**Background**
Panel and furniture plants still feed plywood by hand or with slow gantries. They need a six-axis industrial robot arm with a sheet gripper, which takes sheets off stacks and lays them on conveyors all round it. About 800 a year will be sold, at a mid-market price: cost matters, but after reach and uptime.

**Goals**
- Payload 125 kg, gripper included, with its centre up to 550 mm beyond the wrist centre.
- Reach 3,100 mm from the vertical axis to the wrist centre.
- Serve stations all round, with no dead sector.
- Handle sheets 1,220 mm wide, 18 mm thick and up to 2,440 mm long. Stack centres lie 2.2 to 3.2 m from the vertical axis, with tops 0.3 to 2.0 m above the floor.
- Move one sheet every 8 s, with the stations a quarter turn apart.
- Repeat within 0.5 mm.
- Never drop a sheet when the air supply fails.

**Constraints**
- ISO 10218-1, including mechanical limits on the three main axes that hold at rated load, full speed and full reach.
- Tool interface ISO 9409-1-125-6-M10, so that users can fit other tools.
- Footprint within 1,400 x 1,300 mm. Complete robot under 2,000 kg, and movable by fork-lift.
- Wood dust and splashes: IP54.
- Controls and amplifiers stand in a separate 400 V cabinet, outside this job. Air is 6 bar.

The maker is an established machinery builder. It has machining, sheet-metal, welding, moulding and assembly shops, and regular suppliers of castings, forgings, extrusions, gears, heat treatment, rubber, electronics and standard drive parts.

**Design reasoning**

**What the stack asks of the arm**

I start at the sheet. Plywood of 1.22 x 2.44 m x 18 mm weighs about 35 kg at 650 kg/m³. The gripper should come to about 61 kg, so the job uses 96 of the 125 kg. The worst rated moment at the wrist is 125 x 9.81 x 0.55 = 0.67 kN m.

The gripper is a frame of welded aluminium tube with six bellows cups. At 265 N each they pull 1,590 N against a sheet of 340 N. Cups alone would drop the sheet when the air fails, so four steel fingers swing in under 4 mm below it. They turn about vertical pivots, so the sheet's weight cannot push them open while the frame is level. A steel neck meets the frame at 40 degrees. The last axis then passes about 63 mm from the sheet's centre and carries little torque.

With the frame level, the wrist centre stands 0.49 m above the sheet and 0.695 m short of its middle. A stack top at 2.0 m and 3.2 m out puts the wrist 2.19 m ahead of the shoulder. With the arm on the floor, its shoulder at 0.67 m, the distance would be √(2.19² + 1.82²) = 2.85 m, and the arm spans 2.82. A pedestal of 810 mm brings that down to 2.41 m.

The links follow from the reach: 312 mm from the vertical axis to the shoulder, 1,075 to the elbow, then 1,730 along the forearm and 225 above it. At the shoulder's limit of 76 degrees that gives 312 + 1,075 sin 76° + 1,745 = 3,100 mm.

**Holding three metres out**

Stretched, the payload asks 125 x 9.81 x 3.34 = 4.1 kN m of the shoulder (J2), and I estimate 5.1 more for the links. A reducer and motor for 9.2 kN m would need 1.8 times the rating. A counterweight on a 0.5 m lever would need about a tonne to give 5 kN m. Three nested springs in a swinging shell weigh far less. At full lean they pull 22.3 kN on a lever of 223 mm, or 5.0 kN m. That leaves 4.2. The worst place is near 30 degrees of lean, where the springs give only 1.8 and about 5.0 is left, against a rating of 5.1.

The elbow (J3) has no such help. With the forearm level it holds 125 x 9.81 x 2.3 = 2.8 kN m of payload and an estimated 1.5 of its own, 4.3 in all, against 4.8 rated. That counts the gripper in the 125 kg. If a user hangs 125 kg below the gripper, its own mass adds 61 x 9.81 x 2.3 = 1.4, and J3 is nearly 20% over; J2 is then over by about 30%. I don't rate the arm for that. Long waits are spent on the brake, which holds 35 x 190 = 6.7 kN m.

That thin margin decides the forearm. Its three wrist motors stand behind the elbow. Out at the wrist their active parts alone, 17 kg, would add 290 N m. The forearm is cast in A356 with 12 mm walls, as iron would weigh 2.6 times as much. The lower arm is ductile iron: the root of its stop block sees an estimated 200 MPa in a crash, more than A356 can take.

Three concentric shafts carry the wrist drives forward. The inner one is 19 mm thick and 1,680 long. Bare, it would whirl near 800 rpm, and it runs at 2,500. Three thin ball bearings in rubber bushes cut its longest span to 600 mm. Two more steady the middle tube.

One arc minute at the vertical axis (J1) is 0.9 mm at full reach, so ordinary planetary gearboxes are out. I buy cycloidal reducers with built-in angular-contact bearings, which also carry each joint. Two motor sizes serve all six axes, with 30 and 12 N m at standstill. At 85% reducer efficiency and 98% for each gear pair they give 4.6, 5.1, 4.8, 1.17, 1.12 and 0.80 kN m from J1 to J6. The reducers are rated at 4.5, 5.1, 4.8, 1.1, 1.08 and 0.41.

J1 carries no weight, only acceleration. The loaded, stretched arm has about 3,530 kg m². A swing of 95 degrees in 1.5 s takes 2.95 rad/s², or 10.4 kN m, and the peak is 11.25. Out and back every 8 s, the effective torque is 10.4 x √(3/8) = 6.4, over the 4.5 rated. The sheet job is lighter; its own figure must be worked out.

A motor on J1's axis would block the cables' way. It stands 172.5 mm aside and drives a hollow reducer through a 22:116 gear pair. The harness rises through a pipe of 80 mm bore. A loop in the base leaves it 1.45 m between clamps, so 185 degrees each way twist it by about 130 degrees a metre. It then loops past J2, climbs inside the lower arm and loops over J3 to the elbow. The tool hose stays outside, in clamps, where it can be changed. With this gripper and hose, the cell's program must keep J3 to J6 well inside their ranges.

**Running into the end**

A fixed stop on J1 would cost its own width: 76 mm of dog and 36 of striker at a radius of 355 take away 18 degrees and leave a dead sector. So the dog slides 99 mm each way on a rod, and J1 turns 370 degrees.

J1's motor could reach 130 deg/s, at which the stretched arm would bring ½ x 3,530 x 2.27² = 9.1 kJ. Rubber cannot take that in the room there is. Mild steel tube can, by folding: about 90 kN over 106 mm is 9.5 kJ. J2 and J3 have the same kind of stop, with pairs of tubes welded between a foot and a cap. At 115 and 125 deg/s, a little under the 119 and 126 that their motors could reach, I estimate 6.5 kJ of capacity against 6.4, and 3.8 against 3.55.

Lots of tube differ by more than J2's 2%, so a safe speed limit in the amplifiers holds J1 to J3 a tenth lower, at 117, 103 and 112 deg/s. That takes 19% off the energy of motion (0.9² = 0.81), though nothing off the work of the arm's weight while J2's and J3's tubes fold. J1's stop then meets 9.1 x 0.81 = 7.4 kJ. This counts the drive as cut at the blow: its peak would add up to 11.25 x 0.106 / 0.355 = 3.4 kJ, too much. The amplifiers' trip times must be settled. At 117 deg/s and the same 2.95 rad/s², or 169 deg/s², J1's swing still takes 95/117 + 117/169 = 1.5 s. A stop from each lot of tube must still be crushed in a press. J2's tubes yield at 342 mm² x 260 MPa = 89 kN. The drive's set peak and the weight push (12.75 + 4.2) / 0.224 = 76 kN, so J2 cannot creep through them. The amplifier must hold that peak, as the motor's full 90 N m would make it 87. Thin hard rubber takes a touch at teaching speed.

After a hit the stop is replaced and the castings inspected, as their inside corners may yield. The reducers are inspected too: a bare, folded arm at full speed could pass their emergency limit, and that load needs a sum before release.

**Making and building 800 a year**

At this number the large castings are sand-cast round cores, with heavy places hollowed or fed by risers. Among the castings, metal moulds pay only for the motor housings, at 2,400 of each size. The pedestal is welded plate, and its top is milled flat after welding. Spur gears are hobbed from 16MnCr5 and case-hardened, and their flanks need a gear grinder. Hose and cable clamps are moulded.

Each reducer's pilot centres the next link, and a dowel only clocks it. The dowel enters a slot that points at the axis, because a round hole would fight the pilot. The screws carry the torque by friction.

Assembly runs upward. Base, J1 reducer and turret are joined and set on the pedestal. Then come the lower arm, the balancer (closed in a press) and the forearm. The nested shafts slide in from the front. The wrist is built on the bench and bolted on while the rear gears are still open, so that they can be rocked until the splines enter. The motor plate and wrist motors close the back. In service, grease goes in through nipples and filler holes and out at plugs, and the encoder cells are changed at the rear panel with the cabinet on.

**Check against the brief**

The model that follows doesn't have the gripper's air tank yet, and the arm can't be released without it.

- Payload: not shown yet, with the gripper counted in. J2 has only about 2% to spare near 30 degrees of lean, so that is to be tested, and the springs made stiffer if the links come out heavier. With 125 kg below the gripper, J3 would be nearly 20% and J2 about 30% over their continuous ratings, so that load is not allowed.
- Reach: met, 3,100 mm.
- All-round service: met, 370 degrees.
- Sheet size and stack range: met; the furthest top takes 2.41 of 2.82 m, the nearest low one J3 at 45 of 79 degrees, and the sheet has 22 mm to the gripper's posts on each side.
- Cycle: the planned moves add up to 6.5 s; J1's effective torque with the sheet is to be worked out, and the cycle tested.
- Repeatability: to be tested.
- Sheet held without air: once the fingers are in they carry it, but nothing stops it from sliding lengthwise in a fast swing, and 2.95 x 3.2 = 9.4 m/s² is more than friction on steel will hold, so missed there. During the first lift and the laying down they are open and the cups hold alone, so missed there too. The gripper needs an air tank behind a non-return valve, to feed cups and fingers until the arm has stopped and the sheet is down or on the fingers; its size has to be worked out and tested, it needs a valve that empties it before anyone reaches in among the fingers, and its mass comes out of the 29 kg to spare.
- Mechanical limits: sized for the full blow at the limited speeds with the drives cut, with little margin on J2 and J3; the trip times are to be settled and the stops tested.
- Rest of ISO 10218-1: not shown; the safety functions and a brake release without power have to be designed with the cabinet.
- Tool interface: met, six M10 on a 125 mm circle.
- Footprint: met, 1,270 x 1,160 mm.
- Mass: met by estimate. My sum link by link comes to about 1,800 kg, and the specification states that; it must be weighed.
- Fork-lift: pockets of 210 x 115 mm in the pedestal's end walls take the forks; a folded pose that keeps the weight between them is still to be found.
- IP54: seals, gaskets and foam are in place; to be tested.
- Price: not costed.
- Uptime: not shown; it needs the lives of reducers, springs and harness at a sheet every 8 s.

design.py (build123d, millimetres) builds the pieces and their assembly, and ends with product, the parts list, where each made piece names the folder of its shop programs. Its other words: bodies: what moves as one, the first standing still; joins: how the copies of a body hold; joints: a tree, each at 0 in the pose drawn; stops: copies that meet at the end of a range; loops: pins that close a linkage; couples: gears, screws, belts and cables; followers: pushed along until they touch; springs: their two ends; cables: drawn only; order: each copy with the way it comes from, and how far; show: about six seconds of the product at work; stands: false if it is held, hung or bolted down; mounted: what a wall, door or bench holds; pushed: stays until it is moved on; yearly: how many are made in a year; spec: the ratings, loads, sizes and flows of such a product; drives: what moves each axis; tools: tool points with their payload. Part 1 of 6:

FILE: design.py
"""Six-axis handling robot, 125 kg at 3,100 mm, on its pedestal and with a sheet gripper."""

import math
from contextlib import contextmanager
from functools import cache
from types import SimpleNamespace as Sizes

from build123d import *


# ---- Axes. In each link's frame x points forward, y to the robot's left and z up.
J2_X, J2_Z, ARM_LENGTH, ELBOW_RISE, FOREARM_LENGTH, FLANGE_X = 312, 670, 1075, 225, 1730, 215
POSE = {"J1": 104, "J2": 5.5, "J3": 12, "J4": 53, "J5": 68, "J6": -5}
TRAVEL = {"J1": (-185, 185), "J2": (-60, 76), "J3": (-180, 79), "J4": (-360, 360), "J5": (-125, 125), "J6": (-360, 360)}
OVERRUN = {"J1": 2, "J3": 0.6}  # degrees from the end of the travel to the stops
ZERO_PIN = 6  # of the mastering gauge

# ---- Fits and standard parts
PILOT_PLAY, RUNNING_PLAY, PRESS, SHRINK_FIT, LEAD_IN, DRAFT = 0.04, 0.08, 0.02, 0.08, 0.8, 2
SPIGOT_PLAY = {200: 0.03, 500: 0.05}  # H7, up to this diameter
RUN_OUT = (4.15, 0.5)  # the groove in which a blind keyway or spline ends: its width, and how much deeper it is
PITCH = {3: 0.5, 4: 0.7, 5: 0.8, 6: 1, 8: 1.25, 10: 1.5, 12: 1.75, 16: 2, 20: 2.5, 24: 3}
TAP_DRILL = {3: 2.5, 4: 3.3, 5: 4.2, 6: 5, 8: 6.8, 10: 8.5, 12: 10.2, 16: 14, 20: 17.5, 24: 21}
CLEARANCE = {3: 3.4, 4: 4.5, 5: 5.5, 6: 6.6, 8: 9, 10: 11, 12: 13.5, 16: 17.5, 20: 24, 24: 25}
HEAD = {3: 5.5, 4: 7, 5: 8.5, 6: 10, 8: 13, 10: 16, 12: 18, 16: 24, 20: 30, 24: 36}  # ISO 4762
SUNK_HEAD = 2.24  # ISO 10642, in diameters
SOCKET = {3: 2.5, 4: 3, 5: 4, 6: 5, 8: 6, 10: 8, 12: 10, 16: 14, 20: 17, 24: 19}
NUT = {6: (10, 5.2), 8: (13, 6.8), 16: (24, 14.8), 24: (36, 21.5)}  # ISO 4032
WASHER = (21, 37, 3)  # ISO 7089 M20
CAPTIVE = {8: (16, 1.6), 10: (20, 2)}  # ISO 10644, the hardened washers of screws that bear on aluminium
COUNTERBORE = {5: 9.5, 6: 11, 8: 15, 10: 18, 12: 20, 16: 26, 20: 40}
KEY = {5: (5, 3, 2.3), 6: (6, 3.5, 2.8), 8: (7, 4, 3.3), 10: (8, 5, 3.3)}  # DIN 6885, width: height, depth in the shaft, depth in the hub
BEARING = {6006: (30, 55, 13), 6203: (17, 40, 12), 6205: (25, 52, 15), 6206: (30, 62, 16), 6207: (35, 72, 17), 6804: (20, 32, 7), 6814: (70, 90, 10),
           6815: (75, 95, 10), 6822: (110, 140, 16), 6903: (17, 30, 7), 6906: (30, 47, 9), 6910: (50, 72, 12), "6910 open": (50, 72, 12),
           "R1212": (19.05, 25.4, 4), "JHA15": (38.1, 47.625, 6.35)}  # ISO 15, and two of thin section in inch sizes
ORDERED_AS = {"R1212": "R1634"}  # the trade number of 3/4 x 1 x 5/32 inch
JOURNAL = {n: d + 0.012 for n, (d, _, _) in BEARING.items()}  # m5; k5 over 80
HOUSING = {n: d - 0.012 for n, (_, d, _) in BEARING.items()}  # M7
SLIDING = {n: d + 0.02 for n, (_, d, _) in BEARING.items()}  # G6, where the outer ring floats or is pushed in with its shaft
WAVE = Sizes(high=2, strip=0.5, wide=4, waves=3, into=0.2)  # the spring washer behind a floating ring
STACK_WASHER = Sizes(turns=2, free=4, force=350)  # the one behind the three wrist wheels is nested: it carries them and their shafts when the forearm points up
SEALS = {30: (30, 47, 7), 35: (35, 52, 7), "35x47": (35, 47, 7), 55: (55, 72, 8), 75: (75, 90, 6), 80: (80, 100, 10), 90: (90, 110, 12)}  # DIN 3760
BORE_CLIP = {55: (58, 48, 2), 62: (65, 54, 2), 72: (75, 62.5, 2.5)}  # DIN 472: groove, free edge, thickness
SHAFT_CLIP = {24: (22.9, 29, 1.2), 30: (28.6, 35.6, 1.5), 35: (33, 40.8, 1.5)}  # DIN 471
COVER, GASKET, SQUEEZE = 3.04, 0.8, 0.2  # sheet covers; flat gaskets as fitted, and by how much they are squeezed
NIPPLE = 10  # DIN 71412, M10x1

# ---- Pedestal and base
PEDESTAL = Sizes(height=810, plate=25.4, faced=24, wall=9.53, foot=(1270, 1160), top=(790, 660), low=(1060, 980), high=(740, 610), opening=(800, 720),
                 fork=(210, 115), fork_at=(230, 165), anchors=[(x, y) for x in (-585, 585) for y in (-530, -180, 180, 530)])
BASE = Sizes(foot=(720, 610), corner=50, foot_high=26, pad_high=42, relief=4, top=224, ceiling=172, top_r=268, low_r=282, wall=13,
             bolts=[(sx * x, sy * y) for sx in (-1, 1) for sy in (-1, 1) for x, y in ((315, 205), (262, 262))], tooling=[(sx * x, sy * y) for sx in (-1, 1) for sy in (-1, 1) for x, y in ((155, 285), (185, 275))],
             box_x=(-490, -350), box_wide=520, box_high=205, neck_wide=300, neck_high=186, window=(400, 120), window_z=100, pipe_hole=96, earth=(-480, 45),  # connector box
             dowels=[(305, 250), (-305, -250)], seal=(550, 590, 6))  # a ring of foam closes the gap under the base
ZERO_PLATE = Sizes(size=(36, 72), thick=4.76, x=274, z=238, screws=[(-9, -26), (9, -26)], pin=(0, 28))
PANEL = Sizes(size=(470, 170), thick=6.35, gasket=2, thread=12, screws=[(y, z) for y in (-218, 0, 218) for z in (-73, 73)], power=-150, signal=-75, air=(-10, 25), earth=(-10, -30),
              battery=110, case=(84, 84, 70), case_flange=(116, 100), case_screws=100, shelf=(110, 185), shelf_at=(-70, -44), clamp=165)
PIPE = Sizes(d=90, bore=80, flange=128, thick=8, top=410, pcd=112, spigot=16, play=0.15, groove=(93, 8, 10.65))
# A rubber diaphragm on the turret closes the pipe round the harness, which is potted there; a clamp on the ring's post grips the potting and takes the twist
GLAND = Sizes(size=(124, 124, 20), ring=60, hole=42, thick=3.8, pcd=140, post=(104, 31, 6.35), clamp_z=16)
SLACK = Sizes(r=200, z=40)  # a loop in the base leaves the harness 1.45 m between its clamps, so J1 twists it by about 130 degrees a metre

# ---- Turret
SKIRT = [(0, 280), (310, 280), (309, 304), (276, 338), (252, 400), (0, 400)]  # radius, height
TURRET = Sizes(floor=280, deck=400, chamber_r=210, chamber_top=376, boss_d=170, boss_top=412, motor_r=172.5, motor_angle=-95, motor_z=425, well=190, well_wall=12, well_top=442,
               ring_r=186, ring_y=(-30, 20), boss_r=(156, 146), boss_y=-162, recess_r=128, motor_y=-90, cavity_r=128, cavity_y=-68,
               near_y=(-52, -10), beam_y=-42, far_y=(290, 332), pad=(86, 50), pad_x=138, pad_y=276, pad_z=362, ear_y=(-12, 44), clamp=(60, 195))
NEAR_POST = [(-300, 402, 10), (-200, 402, 6), (-122, 700, 6), (-126, 750, 8), (-386, 716, 54), (-372, 618, 40), (-292, 556, 40)]  # x, z, corner radius
NEAR_BEAM = [(-150, 698, 0), (70, 706, 120), (150, 630, 30), (150, 560, 0), (250, 560, 0), (250, 800, 0), (70, 796, 200), (-150, 741, 0)]
FAR_CHEEK = [(-300, 372, 10), (10, 372, 10), (10, 440, 20), (-310, 750, 54), (-402, 660, 54), (-300, 520, 60)]
TOWER = [(306, [(70, -272), (200, -212), (284, -50), (284, 14), (70, 14)]), (440, [(112, -205), (288, -178), (338, -46), (338, 14), (112, 14)]),
         (610, [(176, -152), (420, -152), (436, -42), (436, 14), (176, 14)])]  # height, outline
TOWER_WALL = Sizes(y=-8, window=(205, 0, 456), window_d=64)  # closes the tower into a box against J1's torque; the core is held through the window
REAR_EAR = [(200, 786, 0), (122, 867, 6), (100, 846, 6), (68, 770, 0), (140, 720, 0)]
FRONT_EAR = [(450, 577, 0), (541, 516, 6), (524, 486, 8), (330, 470, 0), (330, 520, 0)]
# A J2 stop stands in a pocket of each ear. The pocket is open toward the arm, so that the arm's block can follow the cap in
EAR_POCKET = Sizes(size=110, radius=5, beyond=37, beside=19, stop_y=24, stop_proud=15)
KEEL = Sizes(outline=[(280, 476, 0), (280, 445, 8), (480, 445, 60), (517, 463, 8), (519, 492, 0)], slant=(0, -52, 22))  # under the front ear's pocket
J1_STOP = Sizes(x=(280, 410), wide=80, z=(290, 318), r=355, screw=24, nut=(50, 45))  # the head of this screw strikes the dog
# The dog slides on a rod in a fork on the base, so that J1 turns more than once round. The rod takes the blow's tipping moment, at about 420 MPa
DOG = Sizes(r=349, bar=(63.5, 76.2), z=(-30, 48), rod=44.45, hole=44.6, pad_z=206, pad=(140, 306), fork=(136, 58), end_wall=36, trough=70, rod_z=32, rod_screw=20,
            screws=[(x, y) for x in (-51, 51) for y in (-128, 128)])
CRUSH_TUBE = Sizes(d=50.8, wall=2.8, long=150)  # the dog folds it when the loaded arm runs in at full speed and full reach. It is then replaced

# ---- Lower arm: its outline runs round these circles (x, z, radius; negative where it is hollow)
ARM_OUTLINE = [(0, 0, 186), (-2282, 520, 2500), (0, 1075, 170), (-420, 718, -350), (-250, 310, -180)]
ARM_THICKNESS = [(85, -260, 0), (85, 270, 900), (150, 640, 900), (150, 1320, 0), (250, 1320, 0), (280, 700, 2000), (280, 170, 900), (225, -260, 0)]  # y, z, radius
ARM = Sizes(parting=200, edge=24, wall=13, hub_r=(180, 163), hub_y=(62, 144), recess=((320, 108), (280, 180)), pocket_r=(150, 134), web_y=(150, 216), rib=20, boss=72, grease=(150, 6),
            vents=[(68, 316), (74, 752)], vent_d=48, slots=[(70, 440), (70, 700)], slot=(130, 64), clamps=[(70, 265), (70, 865)], clamp_y=292,
            pin_r=225, lug_r=46, lugs=((86, 115), (165, 195)), block_angles=(21, 43), block_r=(192, 256), block_y=8, block_wall=20, block_blend=8, elbow_block=(118, 838, 74, 56), elbow_block_y=128,
            plaque=(94, 3), plaque_at=(68, 131, 532), plaque_lean=10)
ARM_RIBS = Sizes(block_y=170, elbow_y=195, elbow_pitch=44)  # how far the ribs behind the two stop blocks reach into the arm

# ---- Balancer: x runs from its pivot to the rod eye
PIVOT = (-325, 140, 665)
BALANCER = Sizes(r=140, wall=12, rear=-185, taper=45, rear_r=116, front=310, flange=34, square=284, corner=62, plate=25, opening=90, boss_d=84, boss_y=146,
                 screws=[(sy * a, sz * b) for sy in (-1, 1) for sz in (-1, 1) for a, b in ((124, 84), (84, 124))], rod=38.1, thread=24, relief=19.6, pilot=(25, 15), pin=40, bush=48, bush_long=20, collar=1.5,
                 eye_r=37, eye_wide=42, eye_neck=62, guide=56, guide_long=100, guide_flange=88, guide_pcd=72, disc_at=-548, disc_d=248, cup=92, cup_d=100, pin_shank=50, pin_flange=90, pin_pcd=72, eye_flange=74, eye_pcd=58,
                 flats=(32, 20), jack_pcd=170)
# The springs have ground ends, are shot-peened and set, and alternate in hand. Together they give 8.7 kN upright and 22.3 kN at full lean, at 260 to 700 MPa.
# They have 234 of room at full lean and 195 with the J2 stop folded, and are solid at 187
SPRINGS = {"outer": Sizes(wire=22, d=244, coils=6.5, hand="right"), "inner": Sizes(wire=17, d=184, coils=9, hand="left"), "core": Sizes(wire=13, d=136, coils=12.25, hand="right")}
SPRING_FREE = 580
SPRING_SEAT = Sizes(step=6, play=2)  # each spring stands one step further forward, on a spigot of the disc and in a recess of the plate

# ---- Forearm: x, radius of the round top, lowest z
FOREARM_ROWS = [(-130, 116, 98), (-50, 117, -36), (40, 118, -112), (130, 119, -88), (220, 120, -30), (310, 121, 26), (400, 122, 64), (490, 122, 86), (580, 122, 95),
                *[(x, 122, 98 + k) for k, x in enumerate(range(670, 1220, 90))], (1305, 121, 105), (1400, 119, 106)]
FOREARM = Sizes(wall=12, rear=-150, flange=-118, front=1400, bulkhead=(-72, -42), ring_r=165, ring_y=(62, 105), boss_r=140, boss_y=-104, recess_r=121, motor_y=15, cavity_r=108, cavity_y=37,
                side_y=-152, pads=[-40, 170, 430, 885], pad_z=357, bosses=[334, 803, 1245, 1357], chamber_r=82, clamp=(75, 128, 50), seal_x=1350, seal=80,
                side_wall=22, slope_wall=16, duct=(-84, -116), duct_d=48)
# A J3 stop stands on the face of each lug, and folds in a shallow trough over its bed. The rear lug is skewed, to stay under the harness
LUG = Sizes(long=70, half=34, skew=(25, 0), y=146, stop_y=133, root_y=30, wall=18, radius=5, bed=50, bed_y=115, trough=(66, 84, 50), rib=14, rib_along=(-150, 150), rib_y=68)
DUCT_SEAL = Sizes(z=(110, 255), long=8)  # a strip of foam closes each mouth of the duct round the sleeve, in which the cables are potted
SIDE_FACE = [(-130, 104, 0), (-10, 104, 0), (60, 132, 0), (292, 132, 14), (292, 280, 14), (-130, 268, 0)]  # x, z, corner radius
SLOPE_CORE = [(30, 148), (150, 148), (150, 265), (30, 262)]  # the hollow behind the side face's slope: along it, and z
PLATE = Sizes(thick=35, outline=[(-70, 162), (-150, 28), (-150, -116), (-20, -142), (126, -142), (126, 20), (70, 162)], corner=16,
              screws=[(-92, 88), (78, 90), (110, 12), (-122, 36), (-30, -122), (112, -104), (-136, -78), (-28, 149)], dowels=[(-107, 62), (96, 50)])
WRIST_MOTORS = {"J4": (54, -72), "J5": (0, 90), "J6": (-78, -45)}  # y, z from the forearm's axis

# ---- Wrist: the origin is where J4, J5 and J6 meet
WRIST = Sizes(flange_d=216, flange_x=(-276, -250), head_r=65, half=56, neck_half=46, disc_r=123, disc_y=(-85, -61), boss_d=70, boss_y=(79, 99), sleeve=75, chamber=110, tunnel=62, seats=(-250, -142), relief=75, screw_land=64, lid_x=-178, lid=(46, 60))
TILT = Sizes(shaft_x=106, nose_r=37, face_x=150, flange_x=128, flange_d=(176, 198), shroud=(166, 171), foot_y=-117, foot_x=178, foot_half=78, pad_y=(60, 82), pad_r=54, pad_pcd=88)
SIDE_PLATE = Sizes(r=107, outer_y=-164, slope=(74, -138), recess=188, screws=[(x, z) for x in (141, 164) for z in (-63, -39, 39, 63)], dowels=[(153, -16), (153, 16)])
GEAR_CASE = Sizes(r=69, pocket_r=58, floor_y=103, top_y=125, cover=4.76, screws=[(-63.5, 0), (169.5, 0), (10, 63), (10, -63), (96, 63), (96, -63)])
TOOL_FLANGE = Sizes(d=160, pcd=125, recess=80, deep=8, dowel=10, back=192)  # ISO 9409-1-125-6-M10

# ---- Cycloidal reducers. z = 0 is the case's mounting face; the pilot points to +z and the output to -z.
REDUCER = {
    "J1": Sizes(d=530, flange=52, pilot=440, deep=20, barrel=52, carrier=390, out=72, bore=112, o_ring=140, ratio=35, kg=(52, 66, 3), rated=4500, screw=(12, 60, 16, 490, 14), out_screw=(16, 60, 320, range(0, 360, 30))),
    "J2": Sizes(d=370, flange=38, pilot=310, deep=20, barrel=85, carrier=280, out=100, bore=56, o_ring=156, ratio=201, kg=(24, 40, 2), rated=5100, screw=(12, 50, 24, 340, 13), out_screw=(16, 55, 220, [a + b for a in (90, 210, 330) for b in (-32, -16, 0, 16, 32)])),
    "J3": Sizes(d=325, flange=35, pilot=270, deep=20, barrel=72, carrier=245, out=86, bore=56, o_ring=156, ratio=190, kg=(16, 26, 2), rated=4800, screw=(12, 45, 16, 298, 13), out_screw=(16, 50, 190, [a + b for a in (90, 210, 330) for b in (-27, -9, 9, 27)])),
    "J4": Sizes(d=222, flange=50, pilot=182, deep=20, barrel=50, carrier=164, out=58, bore=62, o_ring=93, ratio=45, kg=(6, 8, 1), rated=1100, screw=(8, 60, 12, 203, 9), out_screw=(8, 35, 146, [a + b for a in (90, 270) for b in (-45, -27, -9, 9, 27, 45)])),
    "J5": Sizes(d=244, flange=22, pilot=182, deep=12, barrel=44, carrier=160, out=52, bore=46, o_ring=60, ratio=57, kg=(5.5, 7.5, 0.7), rated=1080, screw=(8, 35, 12, 226, 0), out_screw=(10, 30, 124, [a + b for a in (0, 120, 240) for b in (-24, 0, 24)])),
    "J6": Sizes(d=160, flange=24, pilot=124, deep=10, barrel=40, carrier=110, out=46, bore=32, o_ring=60, ratio=57, kg=(2.6, 3.4, 0.2), rated=410, screw=(6, 30, 12, 144, 7), out_screw=(6, 25, 97, range(15, 360, 30))),
}  # screw: size, length, count, circle, counterbore; out_screw: size, length, circle, angles
RIM_HOLES = {"J4": (8, 6)}  # round the case's rim, between its screws: diameter, depth
GREASE_WAYS = {"J1": Sizes(d=12, r=174, angles=[75]), "J2": Sizes(d=20, r=55, angles=[90, 210, 330]), "J3": Sizes(d=20, r=55, angles=[90, 210, 330])}  # through the carriers

# ---- Servo motors. z = 0 is the flange's face and the shaft points to -z
MOTOR = {
    "large": Sizes(square=174, corner=16, flange=18, pcd=200, bolt=12, spigot=114.3, flats=174, split=139, rear=238, stator=156, gap=110, stack=(33, 133), winding=14, floor=28,
                   front_bearing=6207, rear_bearing=6205, seal=52, end=32, end_fit=-PRESS, end_long=50, key=(10, 36), rotor_bore=45, brake=(128, 163, 211), brake_bore=28, brake_key=(8, 20), brake_pcd=112,
                   tie=(6, 30, 83), cap_r=74, cap=(20, 34, 96), socket=25, socket_z=158, wire_r=56, kg=(8.2, 4.6, 3.2), name="5.5 kW, 30 N m at standstill, 90 peak, 4000 rpm, 400 V 21 A", brake_nm=35),
    "small": Sizes(square=130, corner=12, flange=12, pcd=145, bolt=8, spigot=110, flats=126, split=97, rear=171, stator=110, gap=78, stack=(30, 91), winding=11, floor=25,
                   front_bearing=6206, rear_bearing=6203, seal=47, end=24, end_fit=PRESS, end_long=40, key=(8, 28), rotor_bore=32, brake=(88, 115, 147), brake_bore=20, brake_key=(6, 20), brake_pcd=76,
                   tie=(5, 30, 59.5), cap_r=50, cap=(17, 29, 78), socket=16, socket_z=111, wire_r=40, kg=(3.0, 1.6, 1.1), name="2.7 kW, 12 N m at standstill, 36 peak, 4000 rpm, 400 V 9 A", brake_nm=12),
}
SPIGOT_LONG, SHOULDER, END_SCREW = 8, 10, 8
FRONT_BEARING_Z = 2.5  # it locates the rotor: each ring lies between a shoulder and a circlip, which leaves 0.25 of end play
SLOTS, POLES = 12, 10  # one coil on each tooth
WINDING_INSET, WINDING_ROOM = 6.5, 4  # the end turns stay 3.5 or more from the housings; the front ones lie in a cast channel round the bearing's boss
PLUG = 12  # closes grease outlets and tooling holes
MAGNET = (8, 3)
HOLDER = Sizes(d=12, high=8.3, spigot=8, deep=6, sunk=0.8)  # brass; it keeps the magnet 5 clear of the steel shaft and 1.3 under the sensor
BOARD = Sizes(size=(62, 34), holes=26, thick=1.6, spacer=10)

# ---- Gears and drive shafts
J1_GEARS = Sizes(module=2.5, pinion=22, wheel=116, z=(337, 363), sleeve_top=327, sleeve=154, pcd=136)
WRIST_GEARS = {"J4": Sizes(pinion=25, wheel=65, x=(-100, -80)), "J5": Sizes(pinion=30, wheel=60, x=(-122, -106)), "J6": Sizes(pinion=36, wheel=54, x=(-144, -128))}
WRIST_MODULE, CROSS_TEETH, CROSS_BORE_D, CROSS_Y = 2, 53, 24, (106, 120)
BACKLASH = 0.04  # off each tooth. A gear grinder finishes the hardened flanks to ISO 1328 grade 5; here they are hobbed to that size
END_FLOAT = 1.2  # at each end of a drive shaft, as the aluminium forearm grows more than the steel
SPLINE = Sizes(module=1, long=40, play=0.02, neck=11, neck_r=4.76, lead=0.5)  # involute, centred on its flanks; the play comes off the shaft's teeth, and the hob runs out in the neck
SHAFTS = {"J4": Sizes(d=60.325, wall=4.76, x=(-74, 1363), teeth=58), "J5": Sizes(d=38.1, wall=4.76, x=(-101, 1501), teeth=36), "J6": Sizes(d=19.05, wall=0, x=(-137, 1543), teeth=17)}
STEADY = {"J6": Sizes(bearing="R1212", tube="J5", x=[100, 700, 1300]), "J5": Sizes(bearing="JHA15", tube="J4", x=[350, 1100])}  # ball bearings in rubber bushes keep the inner shafts from whirling
STEADY_BUSH = Sizes(lip=(1.2, 0.6), stretch=0.1)
MITRE = {"large": Sizes(module=3, teeth=25, face=12, back=62, hub=54, bore=40, key=6), "small": Sizes(module=2.5, teeth=18, face=9, back=40, hub=28, bore=14, key=5)}
MITRE["input"] = Sizes(**{**vars(MITRE["large"]), "bore": 30, "key": 8})  # the large gear's mate, on the J5 reducer
# Every mitre gear's press fit carries its peak torque, and the key only clocks it. On a reducer's input a screw and an end washer also draw it against the shoulder.
END_WASHER = {"J5": Sizes(screw=12, long=25, size=(13, 37, 3)), "J6": Sizes(screw=5, long=12, size=(5.5, 18, 2))}  # ISO 7093 and ISO 7094

# ---- Dress pack
CLAMP = Sizes(hole=46, wall=4, wide=104, long=30, screws=82, sleeve=(43.5, 47))
HOSE_GRIP = Sizes(squeeze=1, ribs=(-7, 7), rib=(2.4, 1.5), wall=3.5)  # a hose clamp is tighter all round, and two ribs bite into the hose
HOSE_BRACKET = Sizes(thick=6.35, wide=40, radius=8, path=[(28, 0), (-76, 0), (-128, -52), (-128, -168)], clamp_z=-112)
VALVE = Sizes(plate=(270, 130), thick=6.35, at=(65, -33), size=(150, 110, 110))

# ---- Stops at both ends of J2 and J3: two tubes of normalised mild steel, welded between a foot and a cap.
# They fold when the loaded arm runs in at full speed, and the stop is then replaced
STOP = Sizes(size=(64, 26), foot=4.76, cap=6.35, cap_hole=14, pitch=34)
STOP_TUBE = {"J2": Sizes(d=22.225, wall=2.8, long=54), "J3": Sizes(d=22.225, wall=2.5, long=46)}
STOP_PAD = Sizes(size=(56, 20), plate=9.53, buffer=3, key_hole=6)  # the J3 stops strike these plates; hard rubber on them and on the J2 caps takes a touch at teaching speed

# ---- Gripper: the origin is the middle of the tool flange, y runs along the frame and z up
# A sheet 1,220 wide lies between the parked fingers and under all eight pads. Under vacuum the cups' bellows draw it up 8 against the pads;
# the fingers then swing in 3 below its 18 mm.
GRIPPER = Sizes(tube=63.5, wall=3.175, top=-150, rail_x=365, rail_y=(-175, 1235), cross_y=(-55, 260, 900, 1115), post_y=(-140, 1200), post=76, post_z=(-355, -62),
                neck=88.9, neck_wall=6.35, neck_angle=40, disc=18, foot=200, seat=(500, 316), seat_thick=15.88, cup_y=(210, 530, 850), cup_z=-361, cup=100,
                finger=420, finger_thick=7.94, bracket_x=260, bracket=(140, 130, 62), bracket_thick=6.35, bracket_bend=10, pad=(50, 55), pad_pitch=84, pad_out=32,
                deck=(480, 626), deck_thick=4.76, stay=12.7, stay_z=-76)
ROD_END = Sizes(d=24, wide=12, thread=8, long=42, screwed=14)  # ISO 12240-4


# ================================================================ Features that many pieces share
X, Y, Z = Vector(1, 0, 0), Vector(0, 1, 0), Vector(0, 0, 1)
CUT = Mode.SUBTRACT


def on(origin, normal, x=None):
    """A work plane. On a machined face its normal points out of the metal."""
    return Plane(origin, x_dir=x or (Y if abs(Vector(normal).X) > 0.9 else X), z_dir=normal)


def side(y):
    """The plane at y on which a side view (x, z) is drawn; its normal is -y."""
    return Plane.XZ.offset(-y)


def polar(r, angle):
    return r * math.cos(math.radians(angle)), r * math.sin(math.radians(angle))


def circle_of(d, count, start=0):
    return [polar(d / 2, start + 360 * k / count) for k in range(count)]


def outline(points, plane=Plane.XY, radius=0):
    """A polygon with round corners: (u, v) or (u, v, radius)."""
    with BuildSketch(plane) as shape:
        with BuildLine():
            Polyline(*[p[:2] for p in points], close=True)
        make_face()
        for p in points:
            if r := p[2] if len(p) > 2 else radius:
                fillet(shape.vertices().sort_by_distance((*p[:2], 0))[0], r)
    return shape.sketch


def corners(wide, high, radius=0, at=(0, 0)):
    return [(at[0] + u * wide / 2, at[1] + v * high / 2, radius) for u, v in ((-1, -1), (1, -1), (1, 1), (-1, 1))]


def oblong(wide, high, radius=0, plane=Plane.XY, at=(0, 0)):
    return outline(corners(wide, high, radius, at), plane)


def cut_square(size, corner):
    """The corner points of a square whose corners are cut off."""
    a, b = size / 2, size / 2 - corner
    return [(a, -b), (a, b), (b, a), (-b, a), (-a, b), (-a, -b), (-b, -a), (b, -a)]


def octagon(flats):
    return circle_of(flats / math.cos(math.pi / 8), 8, 22.5)


def belt(circles, plane=Plane.XY, inset=0):
    """The outline that a belt takes, anticlockwise, round circles (u, v, radius); it passes inside those of negative radius."""
    wheels = [(Vector(u, v), r - inset) for u, v, r in circles]
    runs = []
    for (a, ra), (b, rb) in zip(wheels, wheels[1:] + wheels[:1]):
        out = (b - a).normalized().rotate(Axis.Z, -math.degrees(math.acos((ra - rb) / (b - a).length)))
        runs.append((a + out * ra, b + out * rb))
    with BuildSketch(plane) as shape:
        with BuildLine():
            for (p, q), (after, _) in zip(runs, runs[1:] + runs[:1]):
                Line(p, q)
                TangentArc(q, after, tangent=q - p)
        make_face()
    return shape.sketch


def turned(profile, plane=Plane.XY, mode=Mode.ADD, radius=0):
    """Revolves a half section (r, z) about the plane's normal."""
    section = Plane(plane.origin, x_dir=plane.x_dir, z_dir=-plane.y_dir)
    return revolve(outline(profile, section, radius), Axis(plane.origin, plane.z_dir), mode=mode)


def barrel(d, start, end, plane=Plane.XY, mode=Mode.ADD, end_d=None, edge=0):
    """A cylinder or cone along the plane's normal; edge rounds the rim at its end."""
    return turned([(0, start), (d / 2, start), ((end_d or d) / 2, end, edge), (0, end)], plane, mode)


def slab(points, y0, y1, mode=Mode.ADD):
    """A side view (x, z, corner radius), from y0 to y1."""
    return extrude(outline(points, side(y0)), y1 - y0, dir=Y, mode=mode)


def stepped(start, steps, inside=False, edge=0.5):
    """The line (r, z) of a shaft or bore that is given as steps (diameter, up to z), with the proud corners chamfered; drilled steps stay sharp."""
    way, line, z0 = -1 if inside else 1, [], start
    for k, (d, z1) in enumerate(steps):
        for z, other, inward in ((z0, k - 1, 1), (z1, k + 1, -1)):
            proud = d > 0 and (not 0 <= other < len(steps) or way * (d - steps[other][0]) > 2 * edge + 0.5 and not (inside and d <= 25))
            line += [(d / 2 - way * edge, z), (d / 2, z + inward * edge)][::inward] if proud else [(d / 2, z)]
        z0 = z1
    return line


def lathe_form(start, outer, bore=None, edge=0.5):
    """A turned piece along z: its outside and its bore as steps (diameter, up to z)."""
    end = outer[-1][1]
    return Sizes(start=start, end=end, outer=stepped(start, outer, False, edge), bore=stepped(start, bore or [(0, end)], True, edge))


def turn(form):
    return turned(form.outer + form.bore[::-1])


def holes(plane, points, d, depth, tap=0, thread=0, counterbore=None, ream=False, pitch=None):
    """Like holes that go in from a plane. counterbore: (diameter, depth)."""
    return Sizes(plane=plane, points=list(points), d=d, depth=depth, tap=tap, thread=thread, counterbore=counterbore, ream=ream, pitch=pitch or PITCH.get(tap))


def tapped(plane, points, size, thread, depth=None, pitch=None):
    return holes(plane, points, size - pitch if pitch else TAP_DRILL[size], depth or thread + 3 * PITCH[size], size, thread, pitch=pitch)


def passing(plane, points, size, depth, sunk=0, washer=False):
    return holes(plane, points, CLEARANCE[size], depth, counterbore=(CAPTIVE[size][0] + 1 if washer else COUNTERBORE[size], sunk) if sunk else None)


def drill(*patterns):
    for h in patterns:
        steps = [s for s in (h.counterbore, h.tap and (h.tap, h.thread), (h.d, h.depth)) if s]
        line = [(d / 2, -z) for (d, end), start in zip(steps, [0] + [s[1] for s in steps]) for z in (start, end)]
        with BuildPart() as hole:
            turned([(0, 0), *line, (0, -h.depth - 0.3 * h.d)])
        yield from (hole.part.moved(h.plane.location * Pos(*p)) for p in h.points)


def drilled(*patterns):
    with BuildPart(mode=Mode.PRIVATE):
        tools = list(drill(*patterns))
    add(tools, mode=CUT)


def seat(plane, steps, face=0):
    """A machined face of that diameter, with a bore in steps (diameter, depth) and a lead-in at its mouth."""
    return Sizes(plane=plane, steps=steps, face=face)


def spigot_play(d):
    return next(play for most, play in SPIGOT_PLAY.items() if d <= most)


def spigot_seat(d):
    return d + spigot_play(d)


def bored(*seats):
    for s in seats:
        line = [(d / 2, -z) for (d, end), start in zip(s.steps, [LEAD_IN] + [z for _, z in s.steps]) for z in (start, end)]
        turned([(0, 0), (line[0][0] + LEAD_IN, 0), *line, (0, line[-1][1])], s.plane, CUT)


def key_seat(d, key, z):
    """A closed key seat on the +x side of a shaft along z."""
    wide, long = key
    return Sizes(d=d, wide=wide, long=long, z=z, floor=d / 2 - KEY[wide][1])


def cut_key_seats(*seats, tight=0):
    for k in seats:
        with BuildSketch(on((k.floor, 0, k.z), X, Z)) as slot:
            SlotOverall(k.long - tight, k.wide - tight)
        extrude(slot.sketch, KEY[k.wide][0], mode=CUT)


def run_out(d, floor, way):
    """The groove on a bore's floor, behind a keyway or spline that reaches out to that diameter; way points to the bore's mouth."""
    return Sizes(d=round(d + 2 * RUN_OUT[1], 1), ends=(floor, floor + way * RUN_OUT[0]))


def keyway(bore, wide, start, end, blind=False, play=0.04):
    """A keyway on the +x side of a bore along z."""
    to = bore / 2 + KEY[wide][2]
    return Sizes(wide=wide + play, to=to, start=start, end=end, groove=blind and run_out(2 * math.hypot(to, wide / 2), end, -1))


def cut_keyway(k):
    extrude(oblong(k.to, k.wide, 0, Plane.XY.offset(k.start), (k.to / 2, 0)), k.end - k.start, dir=Z, mode=CUT)
    if k.groove:
        barrel(k.groove.d, *k.groove.ends, mode=CUT)


# ================================================================ The links as they are cast
J2_AXIS = on((J2_X, 0, J2_Z), Y)  # in the turret
Y_AXIS = on((0, 0, 0), Y)
X_AXIS = on((0, 0, 0), X)
J1_MOTOR = polar(TURRET.motor_r, TURRET.motor_angle)
ELBOW_CLAMP = on((FOREARM.clamp[0], 0, ELBOW_RISE), (0, *polar(1, FOREARM.clamp[2])), (0, *polar(1, FOREARM.clamp[2] + 90))).offset(FOREARM.clamp[1])
STOP_BLOCK = [polar(ARM.block_r[ring], 90 - ARM.block_angles[flank]) for ring, flank in ((0, 1), (1, 1), (1, 0), (0, 0))]
ELBOW_BLOCK = on((ARM.elbow_block[0], ARM.elbow_block_y, ARM.elbow_block[1]), -Y, (0.9, 0, 0.44))
FORK_FACE = on((-DOG.r, 0, DOG.pad_z), Z)
ZERO_FACE = on((ZERO_PLATE.x, 0, ZERO_PLATE.z), X)
SIDE_SLOPE = on((130, FOREARM.side_y, 0), (26, -190, 0), (190, 26, 0))
LOW_PAD = on((272, -91, 73), (0, -2, -1))
SCOOP_FLOOR = on((286, -122, 392), (0.87, -0.36, -0.34), (0.36, 0.87, 0)).offset(-18)
RIM_PAD = on((J2_X, TURRET.boss_y - 4, J2_Z + 138), -Y)


def stop_face(ear):
    """The face of a stop ear, in line with the middle of the lower arm's block."""
    root, tip, axis = (Vector(p[0], EAR_POCKET.stop_y, p[1]) for p in (*ear[:2], (J2_X, J2_Z)))
    along = (tip - root).normalized()
    normal = along.cross(Y)
    return on(root + along * (sum(ARM.block_r) / 2 - (root - axis).dot(along)), normal if normal.Z > 0 else -normal, along)


STOP_HIGH = {j: STOP.foot + tube.long + STOP.cap for j, tube in STOP_TUBE.items()}
EAR_FLOORS = [stop_face(ear).offset(EAR_POCKET.stop_proud - STOP_PAD.buffer - STOP_HIGH["J2"]) for ear in (REAR_EAR, FRONT_EAR)]


def radial(axis, r, along, angle):
    """The plane that touches a cylinder round an axis."""
    out = axis.from_local_coords(polar(1, angle)) - axis.origin
    return on(axis.from_local_coords((*polar(r, angle), along)), out, axis.z_dir)


# Grease goes in on one side of each main reducer and comes out on the other
OUTLETS = {"J1": radial(Plane.XY, 271, 190, GREASE_WAYS["J1"].angles[0]), "J2": radial(J2_AXIS, 153, -79, -25), "J3": radial(Y_AXIS, FOREARM.boss_r, 50, 90)}
ARM_HUBS = (Y_AXIS, on((0, 0, ARM_LENGTH), Y))


@cache
def base_skin():
    b = BASE
    with BuildPart() as box:
        extrude(oblong(b.box_x[1] - b.box_x[0] + 40, b.box_wide, 28, Plane.XY.offset(b.relief), (sum(b.box_x) / 2 - 20, 0)), b.box_high - b.relief, taper=DRAFT)
        fillet(box.faces().sort_by(Axis.Z)[-1].edges(), 10)
        split(bisect_by=Plane.YZ.offset(b.box_x[0]))
    with BuildPart() as skin:
        extrude(oblong(*b.foot, b.corner, Plane.XY.offset(b.relief)), b.foot_high - b.relief, taper=DRAFT)
        for sx in (-1, 1):
            for sy in (-1, 1):  # a foot below and a screw pad above each corner
                pad = [(sx * x, sy * y) for x, y in ((348, 172), (348, 240), (296, 294), (226, 294), (226, 240), (290, 172))][::sx * sy]
                extrude(outline(pad, Plane.XY.offset(b.relief), 14), b.pad_high - b.relief, dir=Z, taper=DRAFT)
                extrude(outline(pad, Plane.XY, 14), b.relief, dir=Z)
        turned([(0, b.relief), (b.low_r + 18, b.relief), (b.low_r + 17, b.foot_high + 2), (b.low_r, b.foot_high + 12, 14), (b.top_r, b.top), (0, b.top)])
        extrude(oblong(200, b.neck_wide, 20, Plane.XY.offset(b.relief), (b.box_x[1] + 70, 0)), b.neck_high - b.relief, taper=DRAFT)
        add(box.part)
        extrude(oblong(*DOG.pad, 6, FORK_FACE), -26, taper=-DRAFT)
        extrude(oblong(ZERO_PLATE.size[0] + 4, 22, 4, ZERO_FACE, (0, ZERO_PLATE.screws[0][1] - 1)), -10, taper=-DRAFT)
    return skin.part


@cache
def base_room():
    b = BASE
    with BuildPart() as room:
        turned([(0, 0), (b.low_r - b.wall, 0), (b.top_r - b.wall, b.ceiling + 26, 16), (215, b.ceiling + 26, 6), (190, b.ceiling), (0, b.ceiling)])
        extrude(oblong(*b.window, 20, Plane.YZ.offset(b.box_x[0]), (0, b.window_z)), 30)
        extrude(oblong(b.box_wide - 40, b.box_high - 30, 20, Plane.YZ.offset(b.box_x[0] + 20), (0, b.box_high / 2 + 2)), 100)
        extrude(oblong(b.neck_wide - 40, b.neck_high - 36, 20, Plane.YZ.offset(b.box_x[0] + 60), (0, b.neck_high / 2 + 2)), 225)
        for at in DOG.screws:
            barrel(38, 0, -40, FORK_FACE.shift_origin(FORK_FACE.from_local_coords(at)), CUT, edge=6)
        barrel(34, 0, -110, OUTLETS["J1"], CUT)  # a rib carries the grease outlet
    return room.part


@cache
def base_casting():
    with BuildPart() as casting:
        add(base_skin())
        add(base_room(), mode=CUT)
    return casting.part


def rounded_slab(points, y0, y1, edge):
    with BuildPart() as plate:
        slab(points, y0, y1)
        ends = plate.edges().group_by(Axis.Y)
        fillet(ends[0] + ends[-1], edge)
    return plate.part


def rounded_block(size, centre, edge):
    with BuildPart() as block:
        with Locations(centre):
            Box(*size)
        fillet(block.edges(), edge)
    return block.part


@cache
def turret_casting():
    t, wall = TURRET, TOWER_WALL
    with BuildPart() as tower:
        loft([outline(points, Plane.XY.offset(z), 18) for z, points in TOWER])
        pocket = [(t.deck + 4, [(125, -190), (204, -160), (282, -44), (282, wall.y), (125, wall.y)]), (560, [(182, -140), (350, -136), (378, -42), (378, wall.y), (182, wall.y)])]
        loft([outline(points, Plane.XY.offset(z), 14) for z, points in pocket], mode=CUT)
        barrel(wall.window_d, wall.y - 1, t.ring_y[1], on(wall.window, Y), CUT)
        extrude(outline([(-58, -40), (44, -40), (40, 96), (-4, 96)], SCOOP_FLOOR, 12), 38, mode=CUT)
    with BuildPart() as ears:
        for ear in (REAR_EAR, FRONT_EAR):
            add(rounded_slab(ear, *t.ear_y, 4))
        extrude(outline(KEEL.outline, side(t.ear_y[1])), Vector(KEEL.slant).length, dir=KEEL.slant)
        p = EAR_POCKET
        for floor in EAR_FLOORS:
            middle = floor.origin + Y * (p.size / 2 - p.beside)
            add(floor.shift_origin(middle) * rounded_block([p.size] * 3, (p.beyond - p.size / 2, 0, p.size / 2), p.radius), mode=CUT)
    with BuildPart() as casting:
        turned([(*p, r) for p, r in zip(SKIRT, (0, 0, 10, 30, 14, 0))])
        barrel(t.boss_d, t.deck - 1, t.boss_top, end_d=t.boss_d - 8)
        well = t.well + 2 * t.well_wall
        extrude(oblong(well + 6, well + 6, 45, Plane.XY.offset(t.floor + 30), J1_MOTOR), t.well_top - t.floor - 30, taper=1.3)
        for x, way in ((-t.pad_x, -1), (t.pad_x, -1), (t.pad_x, 1)):  # pads for the fork-lift brackets
            add(rounded_block((t.pad[0], 110, t.pad[1]), (x, way * (t.pad_y - 55), t.pad_z), 5))
        add(rounded_block((J1_STOP.x[1] - J1_STOP.x[0], J1_STOP.wide, J1_STOP.z[1] - J1_STOP.z[0]), (sum(J1_STOP.x) / 2, 0, sum(J1_STOP.z) / 2), 6))
        add(tower.part)
        turned([(0, t.boss_y), (t.boss_r[1], t.boss_y, 8), (t.boss_r[0], t.ring_y[0], 6), (t.ring_r, t.ring_y[0], 7), (t.ring_r, t.ring_y[1]), (0, t.ring_y[1])], J2_AXIS)
        add(rounded_slab(NEAR_POST, *t.near_y, 4))
        add(rounded_slab(NEAR_BEAM, t.beam_y, t.near_y[1] + 4, 7))
        add(rounded_slab(FAR_CHEEK, *t.far_y, 4))
        add(rounded_block((150, 362, 46), (-218, 137, 399), 8))  # ties the two cheeks
        add(rounded_block((170, 150, 32), (-80, 240, 392), 8))
        add(ears.part)
        barrel(2 * t.ring_r + 6, t.ring_y[1], 60, J2_AXIS, CUT)
        barrel(2 * t.recess_r + 4, t.boss_y - 40, t.motor_y, J2_AXIS, CUT, 2 * t.recess_r - 4, 5)
        add(rounded_block((66, 30, 22), RIM_PAD.origin + Y * 15, 3))
        barrel(2 * t.cavity_r + 4, t.ring_y[1], t.cavity_y, J2_AXIS, CUT, 2 * t.cavity_r - 4, 12)
        turned([(0, t.floor), (t.chamber_r, t.floor), (t.chamber_r, 318, 3), (268, 320, 8), (243, t.chamber_top, 8), (0, t.chamber_top)], mode=CUT)
        extrude(oblong(t.well, t.well, 30, Plane.XY.offset(t.motor_z), J1_MOTOR), 200, mode=CUT)
    return casting.part

def arm_body(inset):
    """The lower arm's outer body, or with an inset the room inside it."""
    with BuildPart() as body:
        middle = belt(ARM_OUTLINE, side(ARM.parting), inset)
        for way in (1, -1):
            loft([middle, belt(ARM_OUTLINE, side(ARM.parting + way * 130), inset + 3)], ruled=True)
        thickness = [(y + (inset if y < ARM.parting else -inset), z, r) for y, z, r in ARM_THICKNESS]
        extrude(outline(thickness, Plane.YZ), 400, both=True, mode=Mode.INTERSECT)
        rims = [e for e in body.edges() if min(abs((e @ t).Y - ARM.parting) for t in (0, 1)) > 1 and not (abs((e % 0.5).X) > 0.9999 and e.length > 200 and e.geom_type == GeomType.LINE)]
        fillet(rims, ARM.edge - inset)
    return body.part


@cache
def arm_skin():
    a = ARM
    with BuildPart() as skin:
        add(arm_body(0))
        for axis, r, y in zip(ARM_HUBS, a.hub_r, a.hub_y):
            barrel(2 * r, y + 50, y, axis, end_d=2 * r - 3)
        for y0, y1 in a.lugs:  # the fork for the balancer's rod
            extrude(belt([(-a.pin_r, 0, a.lug_r), (-110, -70, 40), (-80, 170, 30)], side(y0)), y1 - y0, dir=Y)
        add(rounded_slab([(*p, 5) for p in STOP_BLOCK], a.block_y, 110, 3))
        fillet(skin.edges(Select.NEW), a.block_blend)
        extrude(oblong(*a.elbow_block[2:], 6, ELBOW_BLOCK), -40, taper=-DRAFT)
        wide, high = a.plaque
        extrude(oblong(wide, wide, 10, on(a.plaque_at, (0, *polar(1, 180 - a.plaque_lean))).offset(high)), -2 * high, taper=-20)
        for at in a.clamps:
            extrude(oblong(CLAMP.wide + 14, CLAMP.long + 14, 8, side(a.clamp_y), at), 30, taper=-DRAFT)
        for axis, r, y in zip(ARM_HUBS, a.pocket_r, a.web_y):  # three screw pockets in each hub
            with BuildSketch(axis.offset(y)) as floors:
                Circle(r)
                Circle(a.boss / 2, mode=CUT)
                with PolarLocations(r / 2, 3, 90):
                    Rectangle(r + 10, a.rib, mode=CUT)
                fillet(floors.vertices(), 14)
            extrude(floors.sketch, 140, taper=-1.2, mode=CUT)
        for axis, (d, y), face in zip(ARM_HUBS, a.recess, a.hub_y):
            barrel(d + 2, face - 1, y, axis, CUT, d, 3)
            barrel(a.grease[0], face, y + 12 + a.grease[1], axis, CUT, edge=3)
    return skin.part


@cache
def arm_room():
    a = ARM
    with BuildPart() as room:
        add(arm_body(a.wall))
        wedge = [(0, 0), *STOP_BLOCK[1:3]]  # the J2 stop block is cored, and its walls run on inside the arm to the hub
        slab(wedge, a.block_y, ARM_RIBS.block_y, CUT)
        for shape, y in ((STOP_BLOCK, a.block_y), (wedge, ARM_THICKNESS[0][0])):
            with BuildSketch(side(y + a.block_wall)) as hollow:
                add(outline(shape))
                offset(amount=-a.block_wall)
                fillet(hollow.vertices(), 5)
            extrude(hollow.sketch, a.parting - y, dir=Y)
        for axis, r in zip(ARM_HUBS, a.hub_r):
            barrel(2 * r, 0, 400, axis, CUT)
        for way in (-1, 1):
            extrude(oblong(500, a.wall, 0, ELBOW_BLOCK, (0, way * ARM_RIBS.elbow_pitch / 2)), a.elbow_block_y - ARM_RIBS.elbow_y, mode=CUT)
        for x, z in a.vents:
            barrel(a.vent_d, 60, a.parting, on((x, 0, z), Y))
        for at in a.slots:  # the harness goes in and comes out here
            extrude(oblong(a.slot[1], a.slot[0], 30, side(a.parting), at), 110, dir=Y)
    return room.part


@cache
def arm_casting():
    with BuildPart() as casting:
        add(arm_skin())
        add(arm_room(), mode=CUT)
    return casting.part


def forearm_body(inset):
    """A loft through egg-shaped sections: round above the J4 axis, and deep below it toward the elbow."""
    sections = []
    for x, r, low in FOREARM_ROWS:
        points = [(x, u * (r - inset), ELBOW_RISE + v * ((r if v > 0 else ELBOW_RISE - low) - inset)) for u, v in circle_of(2, 24, 270)]
        sections.append(Face(Wire([Edge.make_spline(points, periodic=True, parameters=list(range(25)))])))
    with BuildPart() as body:
        loft(sections)
    return body.part


def lug_top(way, end):
    """The top of the forearm's lug whose stop meets a buffer on the lower arm beyond that end of J3; x runs into the lug from its face."""
    reach = ARM.elbow_block[2] / 2 + STOP_PAD.plate + STOP_PAD.buffer + STOP_HIGH["J3"]
    beside = Pos(0, 0, -ARM_LENGTH) * ELBOW_BLOCK.location * on((way * reach, 0, ARM.elbow_block_y - LUG.y), Z, X * way).location
    return Plane(Rot(0, -end - way * OVERRUN["J3"], 0) * beside)


LUG_TOPS = [lug_top(way, end) for way, end in zip((-1, 1), TRAVEL["J3"])]
LUG_FACES = [on(top.offset(LUG.y - LUG.stop_y).origin, -top.x_dir, top.y_dir) for top in LUG_TOPS]


def trough(top, wall=0):
    """The hollow in front of a lug's face, or that with a wall round it."""
    long, _, high = LUG.trough
    return top * rounded_block([size + 2 * wall for size in LUG.trough], (-long / 2, 0, LUG.y - LUG.bed_y - high / 2), LUG.radius + wall)


def in_lug(top, skew, along, across, y, radius=LUG.radius):
    """A block in line with a lug, between two limits each way; along counts from the lug's face."""
    points = [(along[k], across[n] - along[k] * math.tan(math.radians(skew)), radius) for k, n in ((0, 0), (1, 0), (1, 1), (0, 1))]
    with BuildPart() as block:
        extrude(outline(points, top.offset(LUG.y - y[1])), y[1] - y[0])
    return block.part


@cache
def forearm_casting():
    f = FOREARM
    axis = on((0, 0, ELBOW_RISE), X)
    with BuildPart() as room:
        add(forearm_body(f.wall))
        inner = LUG.half - LUG.wall
        for top, skew in zip(LUG_TOPS, LUG.skew):  # the core reaches into both lugs and under their beds, and leaves two ribs below each
            for start, y in ((0, LUG.y), (-LUG.bed, LUG.bed_y)):
                add(in_lug(top, skew, (start + LUG.wall, LUG.long - LUG.wall), (-inner, inner), (LUG.root_y, y - LUG.wall)))
            add(trough(top, f.wall), mode=CUT)
            for across in ((-inner - LUG.rib, -inner), (inner, inner + LUG.rib)):
                add(in_lug(top, skew, LUG.rib_along, across, (LUG.rib_y, LUG.y), 0), mode=CUT)
        barrel(800, f.flange + 18, f.seal_x - 18, axis, Mode.INTERSECT)
        barrel(2 * f.chamber_r + 50, f.rear, f.bulkhead[1], axis, CUT)
        barrel(84, f.rear, f.bulkhead[1] - 10, on((0, WRIST_MOTORS["J4"][0], ELBOW_RISE + WRIST_MOTORS["J4"][1]), X), CUT)
        slab([(-102, 118, 10), (0, 118, 0), (60, 148, 0), (180, 148, 10), (180, 260, 10), (-102, 254, 10)], f.side_y + f.side_wall, -95)
        extrude(outline(SLOPE_CORE, SIDE_SLOPE.offset(-f.slope_wall), 10), -34)
        barrel(2 * f.boss_r + 4, -200, 200, Y_AXIS, CUT)
        barrel(2 * f.ring_r + 30, f.ring_y[0] + 4, 200, Y_AXIS, CUT)
    with BuildPart() as cheek:  # the flat face for the user's equipment
        slab(SIDE_FACE, f.side_y, -40)
        extrude(outline([(130, f.side_y), (320, f.side_y + 26), (320, f.side_y - 10), (130, f.side_y - 10)]), 400, dir=Z, mode=CUT)
        fillet([e for e in cheek.edges() if e.bounding_box().max.Y < -100 and e.center().X > -100 and abs(e.center().X - 130) > 0.1], 7)
    with BuildPart() as casting:
        add(forearm_body(0))
        add(cheek.part)
        extrude(outline(PLATE.outline, axis.offset(f.rear), PLATE.corner), f.flange - f.rear, dir=X)
        for name, at in WRIST_MOTORS.items():  # a bulge over each pinion
            barrel(2 * WRIST_GEARS[name].pinion + 44, f.flange - 1, WRIST_GEARS[name].x[1] + 28, on((0, at[0], ELBOW_RISE + at[1]), X), edge=12)
        turned([(0, f.boss_y), (f.boss_r - 3, f.boss_y, 7), (f.boss_r, f.ring_y[0]), (f.ring_r, f.ring_y[0], 6), (f.ring_r, f.ring_y[1]), (0, f.ring_y[1])], Y_AXIS)
        for x in f.pads:
            extrude(oblong(40, 64, 10, Plane.XY.offset(f.pad_z), (x, 0)), -22, taper=-8)
        extrude(oblong(CLAMP.wide, CLAMP.long + 6, 8, ELBOW_CLAMP), -30, taper=-DRAFT)
        extrude(oblong(36, 44, 8, LOW_PAD), -13, taper=-8)
        for x in f.bosses:
            barrel(52, f.pad_z - 22, f.pad_z, on((x, 0, 0), Z), end_d=40, edge=3)
        for top, skew in zip(LUG_TOPS, LUG.skew):  # two lugs carry the J3 stops
            for start, y in ((-LUG.radius, LUG.y), (-LUG.bed, LUG.bed_y)):
                add(in_lug(top, skew, (start, LUG.long), (-LUG.half, LUG.half), (LUG.root_y, y)))
            add(trough(top), mode=CUT)
        barrel(2 * f.ring_r + 8, f.ring_y[1], 160, Y_AXIS, CUT)
        barrel(2 * f.recess_r + 6, -170, f.motor_y, Y_AXIS, CUT, 2 * f.recess_r, 3)
        barrel(2 * f.cavity_r + 4, f.ring_y[1], f.cavity_y, Y_AXIS, CUT, 2 * f.cavity_r, 10)
        add(room.part, mode=CUT)
        barrel(f.duct_d, 60, 330, on((*f.duct, 0), Z), CUT)  # the harness's sleeve fills it
        barrel(160, f.front, f.seal_x, axis, CUT, edge=3)
        barrel(2 * f.chamber_r, f.rear, f.bulkhead[0], axis, CUT, edge=4)
        for name, at in WRIST_MOTORS.items():
            barrel(2 * WRIST_GEARS[name].pinion + 16, f.rear, WRIST_GEARS[name].x[1] + 12, on((0, at[0], ELBOW_RISE + at[1]), X), CUT, edge=3)
    return casting.part


@cache
def wrist_casting():
    w = WRIST
    neck = [(w.flange_x[1] - 2, 124, 124, 60), (-225, 120, 114, 52), (-200, 116, 2 * w.neck_half + 4, 30), (-150, 2 * w.half, 2 * w.neck_half, 22), (0, 2 * w.half - 2, 2 * w.neck_half, 22)]
    with BuildPart() as casting:
        turned([(0, w.flange_x[0]), (w.flange_d / 2, w.flange_x[0]), (w.flange_d / 2, w.flange_x[1] - 6, 5), (88, w.flange_x[1], 10), (0, w.flange_x[1])], X_AXIS)
        loft([oblong(wide, high, r, Plane.YZ.offset(x)) for x, wide, high, r in neck], ruled=True)
        extrude(oblong(w.lid[0] + 6, w.lid[1] + 6, 8, Plane.XY.offset(w.neck_half + 4), (w.lid_x, 0)), -12)
        turned([(0, w.disc_y[0]), (w.disc_r, w.disc_y[0]), (w.disc_r, w.disc_y[1], 5), (w.head_r, w.disc_y[1], 4), (w.head_r, w.half + 1, 6),
                (w.boss_d / 2 + 4, w.half + 1, 3), (w.boss_d / 2 + 3, w.boss_y[0]), (0, w.boss_y[0])], Y_AXIS)
        barrel(w.tunnel, w.flange_x[0], -42, X_AXIS, CUT)
        turned([(0, w.seats[0]), (w.tunnel / 2, w.seats[0]), (w.relief / 2, w.seats[0] + 8), (w.relief / 2, w.seats[1] - 12), (w.tunnel / 2, w.seats[1]), (0, w.seats[1])], X_AXIS, CUT)  # clears the front bearing on its way in
        barrel(w.chamber + 2, w.disc_y[0], 42, Y_AXIS, CUT, w.chamber, 1.5)
    return casting.part


@cache
def tilt_casting():
    t = TILT
    shaft = on((t.shaft_x, 0, 0), Y)
    with BuildPart() as casting:
        turned([(0, t.flange_x), (t.flange_d[0] / 2, t.flange_x, 6), (t.flange_d[1] / 2, t.face_x, 14), (t.flange_d[1] / 2, t.shroud[1], 4), (0, t.shroud[1])], X_AXIS)
        barrel(2 * t.nose_r, t.pad_y[0] + 1, -44, shaft, edge=14)
        barrel(2 * t.nose_r - 6, t.shaft_x, t.flange_x + 1, X_AXIS, end_d=100)
        barrel(2 * t.pad_r, t.pad_y[1], t.pad_y[0], shaft, edge=4)
        bridge = [(t.flange_x + 1, -30, 0), (t.flange_x + 1, t.foot_y, 0), (t.foot_x, t.foot_y, 0), (t.foot_x, -80, 8), (t.face_x + 10, -52, 0), (t.face_x + 10, -30, 0)]
        extrude(outline(bridge), t.foot_half, both=True)
        barrel(t.shroud[0], t.face_x, t.face_x + 40, X_AXIS, CUT)
        split(bisect_by=side(t.pad_y[1]))
    return casting.part


@cache
def side_plate_casting():
    s = SIDE_PLATE
    circles = [(0, 0, s.r), (TILT.foot_x - 12, -TILT.foot_half + 10, 16), (TILT.foot_x - 12, TILT.foot_half - 10, 16)]
    with BuildPart() as casting:
        extrude(belt(circles, side(TILT.foot_y)), TILT.foot_y - s.outer_y + 4, taper=DRAFT)
        start, tip = s.slope
        extrude(outline([(-150, s.outer_y), (start + 12, s.outer_y, 80), (TILT.foot_x + 8, tip), (TILT.foot_x + 8, -100), (-150, -100)]), 150, both=True, mode=Mode.INTERSECT)
        fillet([e for e in casting.edges() if e.bounding_box().max.Y < TILT.foot_y - 1 and (abs((e % 0.5).Z) < 0.9999 or e.geom_type != GeomType.LINE or e.center().X > TILT.foot_x)], 11)
        barrel(s.recess + 2, TILT.foot_y, -133, Y_AXIS, CUT, s.recess, 1.5)
    return casting.part


@cache
def gear_case_casting():
    g = GEAR_CASE
    with BuildPart() as casting:
        extrude(belt([(0, 0, g.r), (TILT.shaft_x, 0, g.r)], side(g.top_y)), g.top_y - TILT.pad_y[1], taper=1.5)
        extrude(belt([(0, 0, g.pocket_r), (TILT.shaft_x, 0, g.pocket_r)], side(g.top_y)), g.top_y - g.floor_y, taper=1.5, mode=CUT)
    return casting.part


@cache
def shell_casting():
    b = BALANCER
    with BuildPart() as casting:
        turned([(0, b.rear), (b.rear_r, b.rear, 14), (b.r, b.rear + b.taper, 30), (b.r, b.front), (0, b.front)], X_AXIS)
        extrude(outline(cut_square(b.square, b.corner - 14), X_AXIS.offset(b.front), 20), -b.flange)
        barrel(b.boss_d, -b.boss_y, b.boss_y, Y_AXIS)
        inner = b.r - b.wall
        turned([(0, b.rear), (b.opening / 2, b.rear), (b.opening / 2, b.rear + 14), (b.rear_r - 6, b.rear + 14, 6), (inner, b.rear + b.taper + 2, 20), (inner, b.front), (0, b.front)], X_AXIS, CUT)
    return casting.part


# ================================================================ Where reducers and motors sit, and what is machined on each casting
MOUNT = {"J1": on((0, 0, TURRET.floor), Z), "J2": on((J2_X, TURRET.ring_y[1], J2_Z), -Y), "J3": on((0, FOREARM.ring_y[1], 0), -Y),
         "J4": on((FOREARM.front, 0, ELBOW_RISE), -X), "J5": on((0, WRIST.disc_y[0], 0), Y), "J6": on((TILT.face_x, 0, 0), -X)}  # in the link that holds the case
SHIFT = {"J2": (-J2_X, 0, -J2_Z), "J3": (0, 0, ARM_LENGTH), "J4": (-FOREARM_LENGTH, 0, -ELBOW_RISE)}
OUTPUT = {j: on(p.origin - p.z_dir * REDUCER[j].out + Vector(SHIFT.get(j, (0, 0, 0))), p.z_dir) for j, p in MOUNT.items()}  # in the link that holds the carrier
GRIP = {"J1": 36, "J2": 29, "J3": 24, "J4": 21, "J5": 15, "J6": 12}  # metal under the heads of the carrier's screws
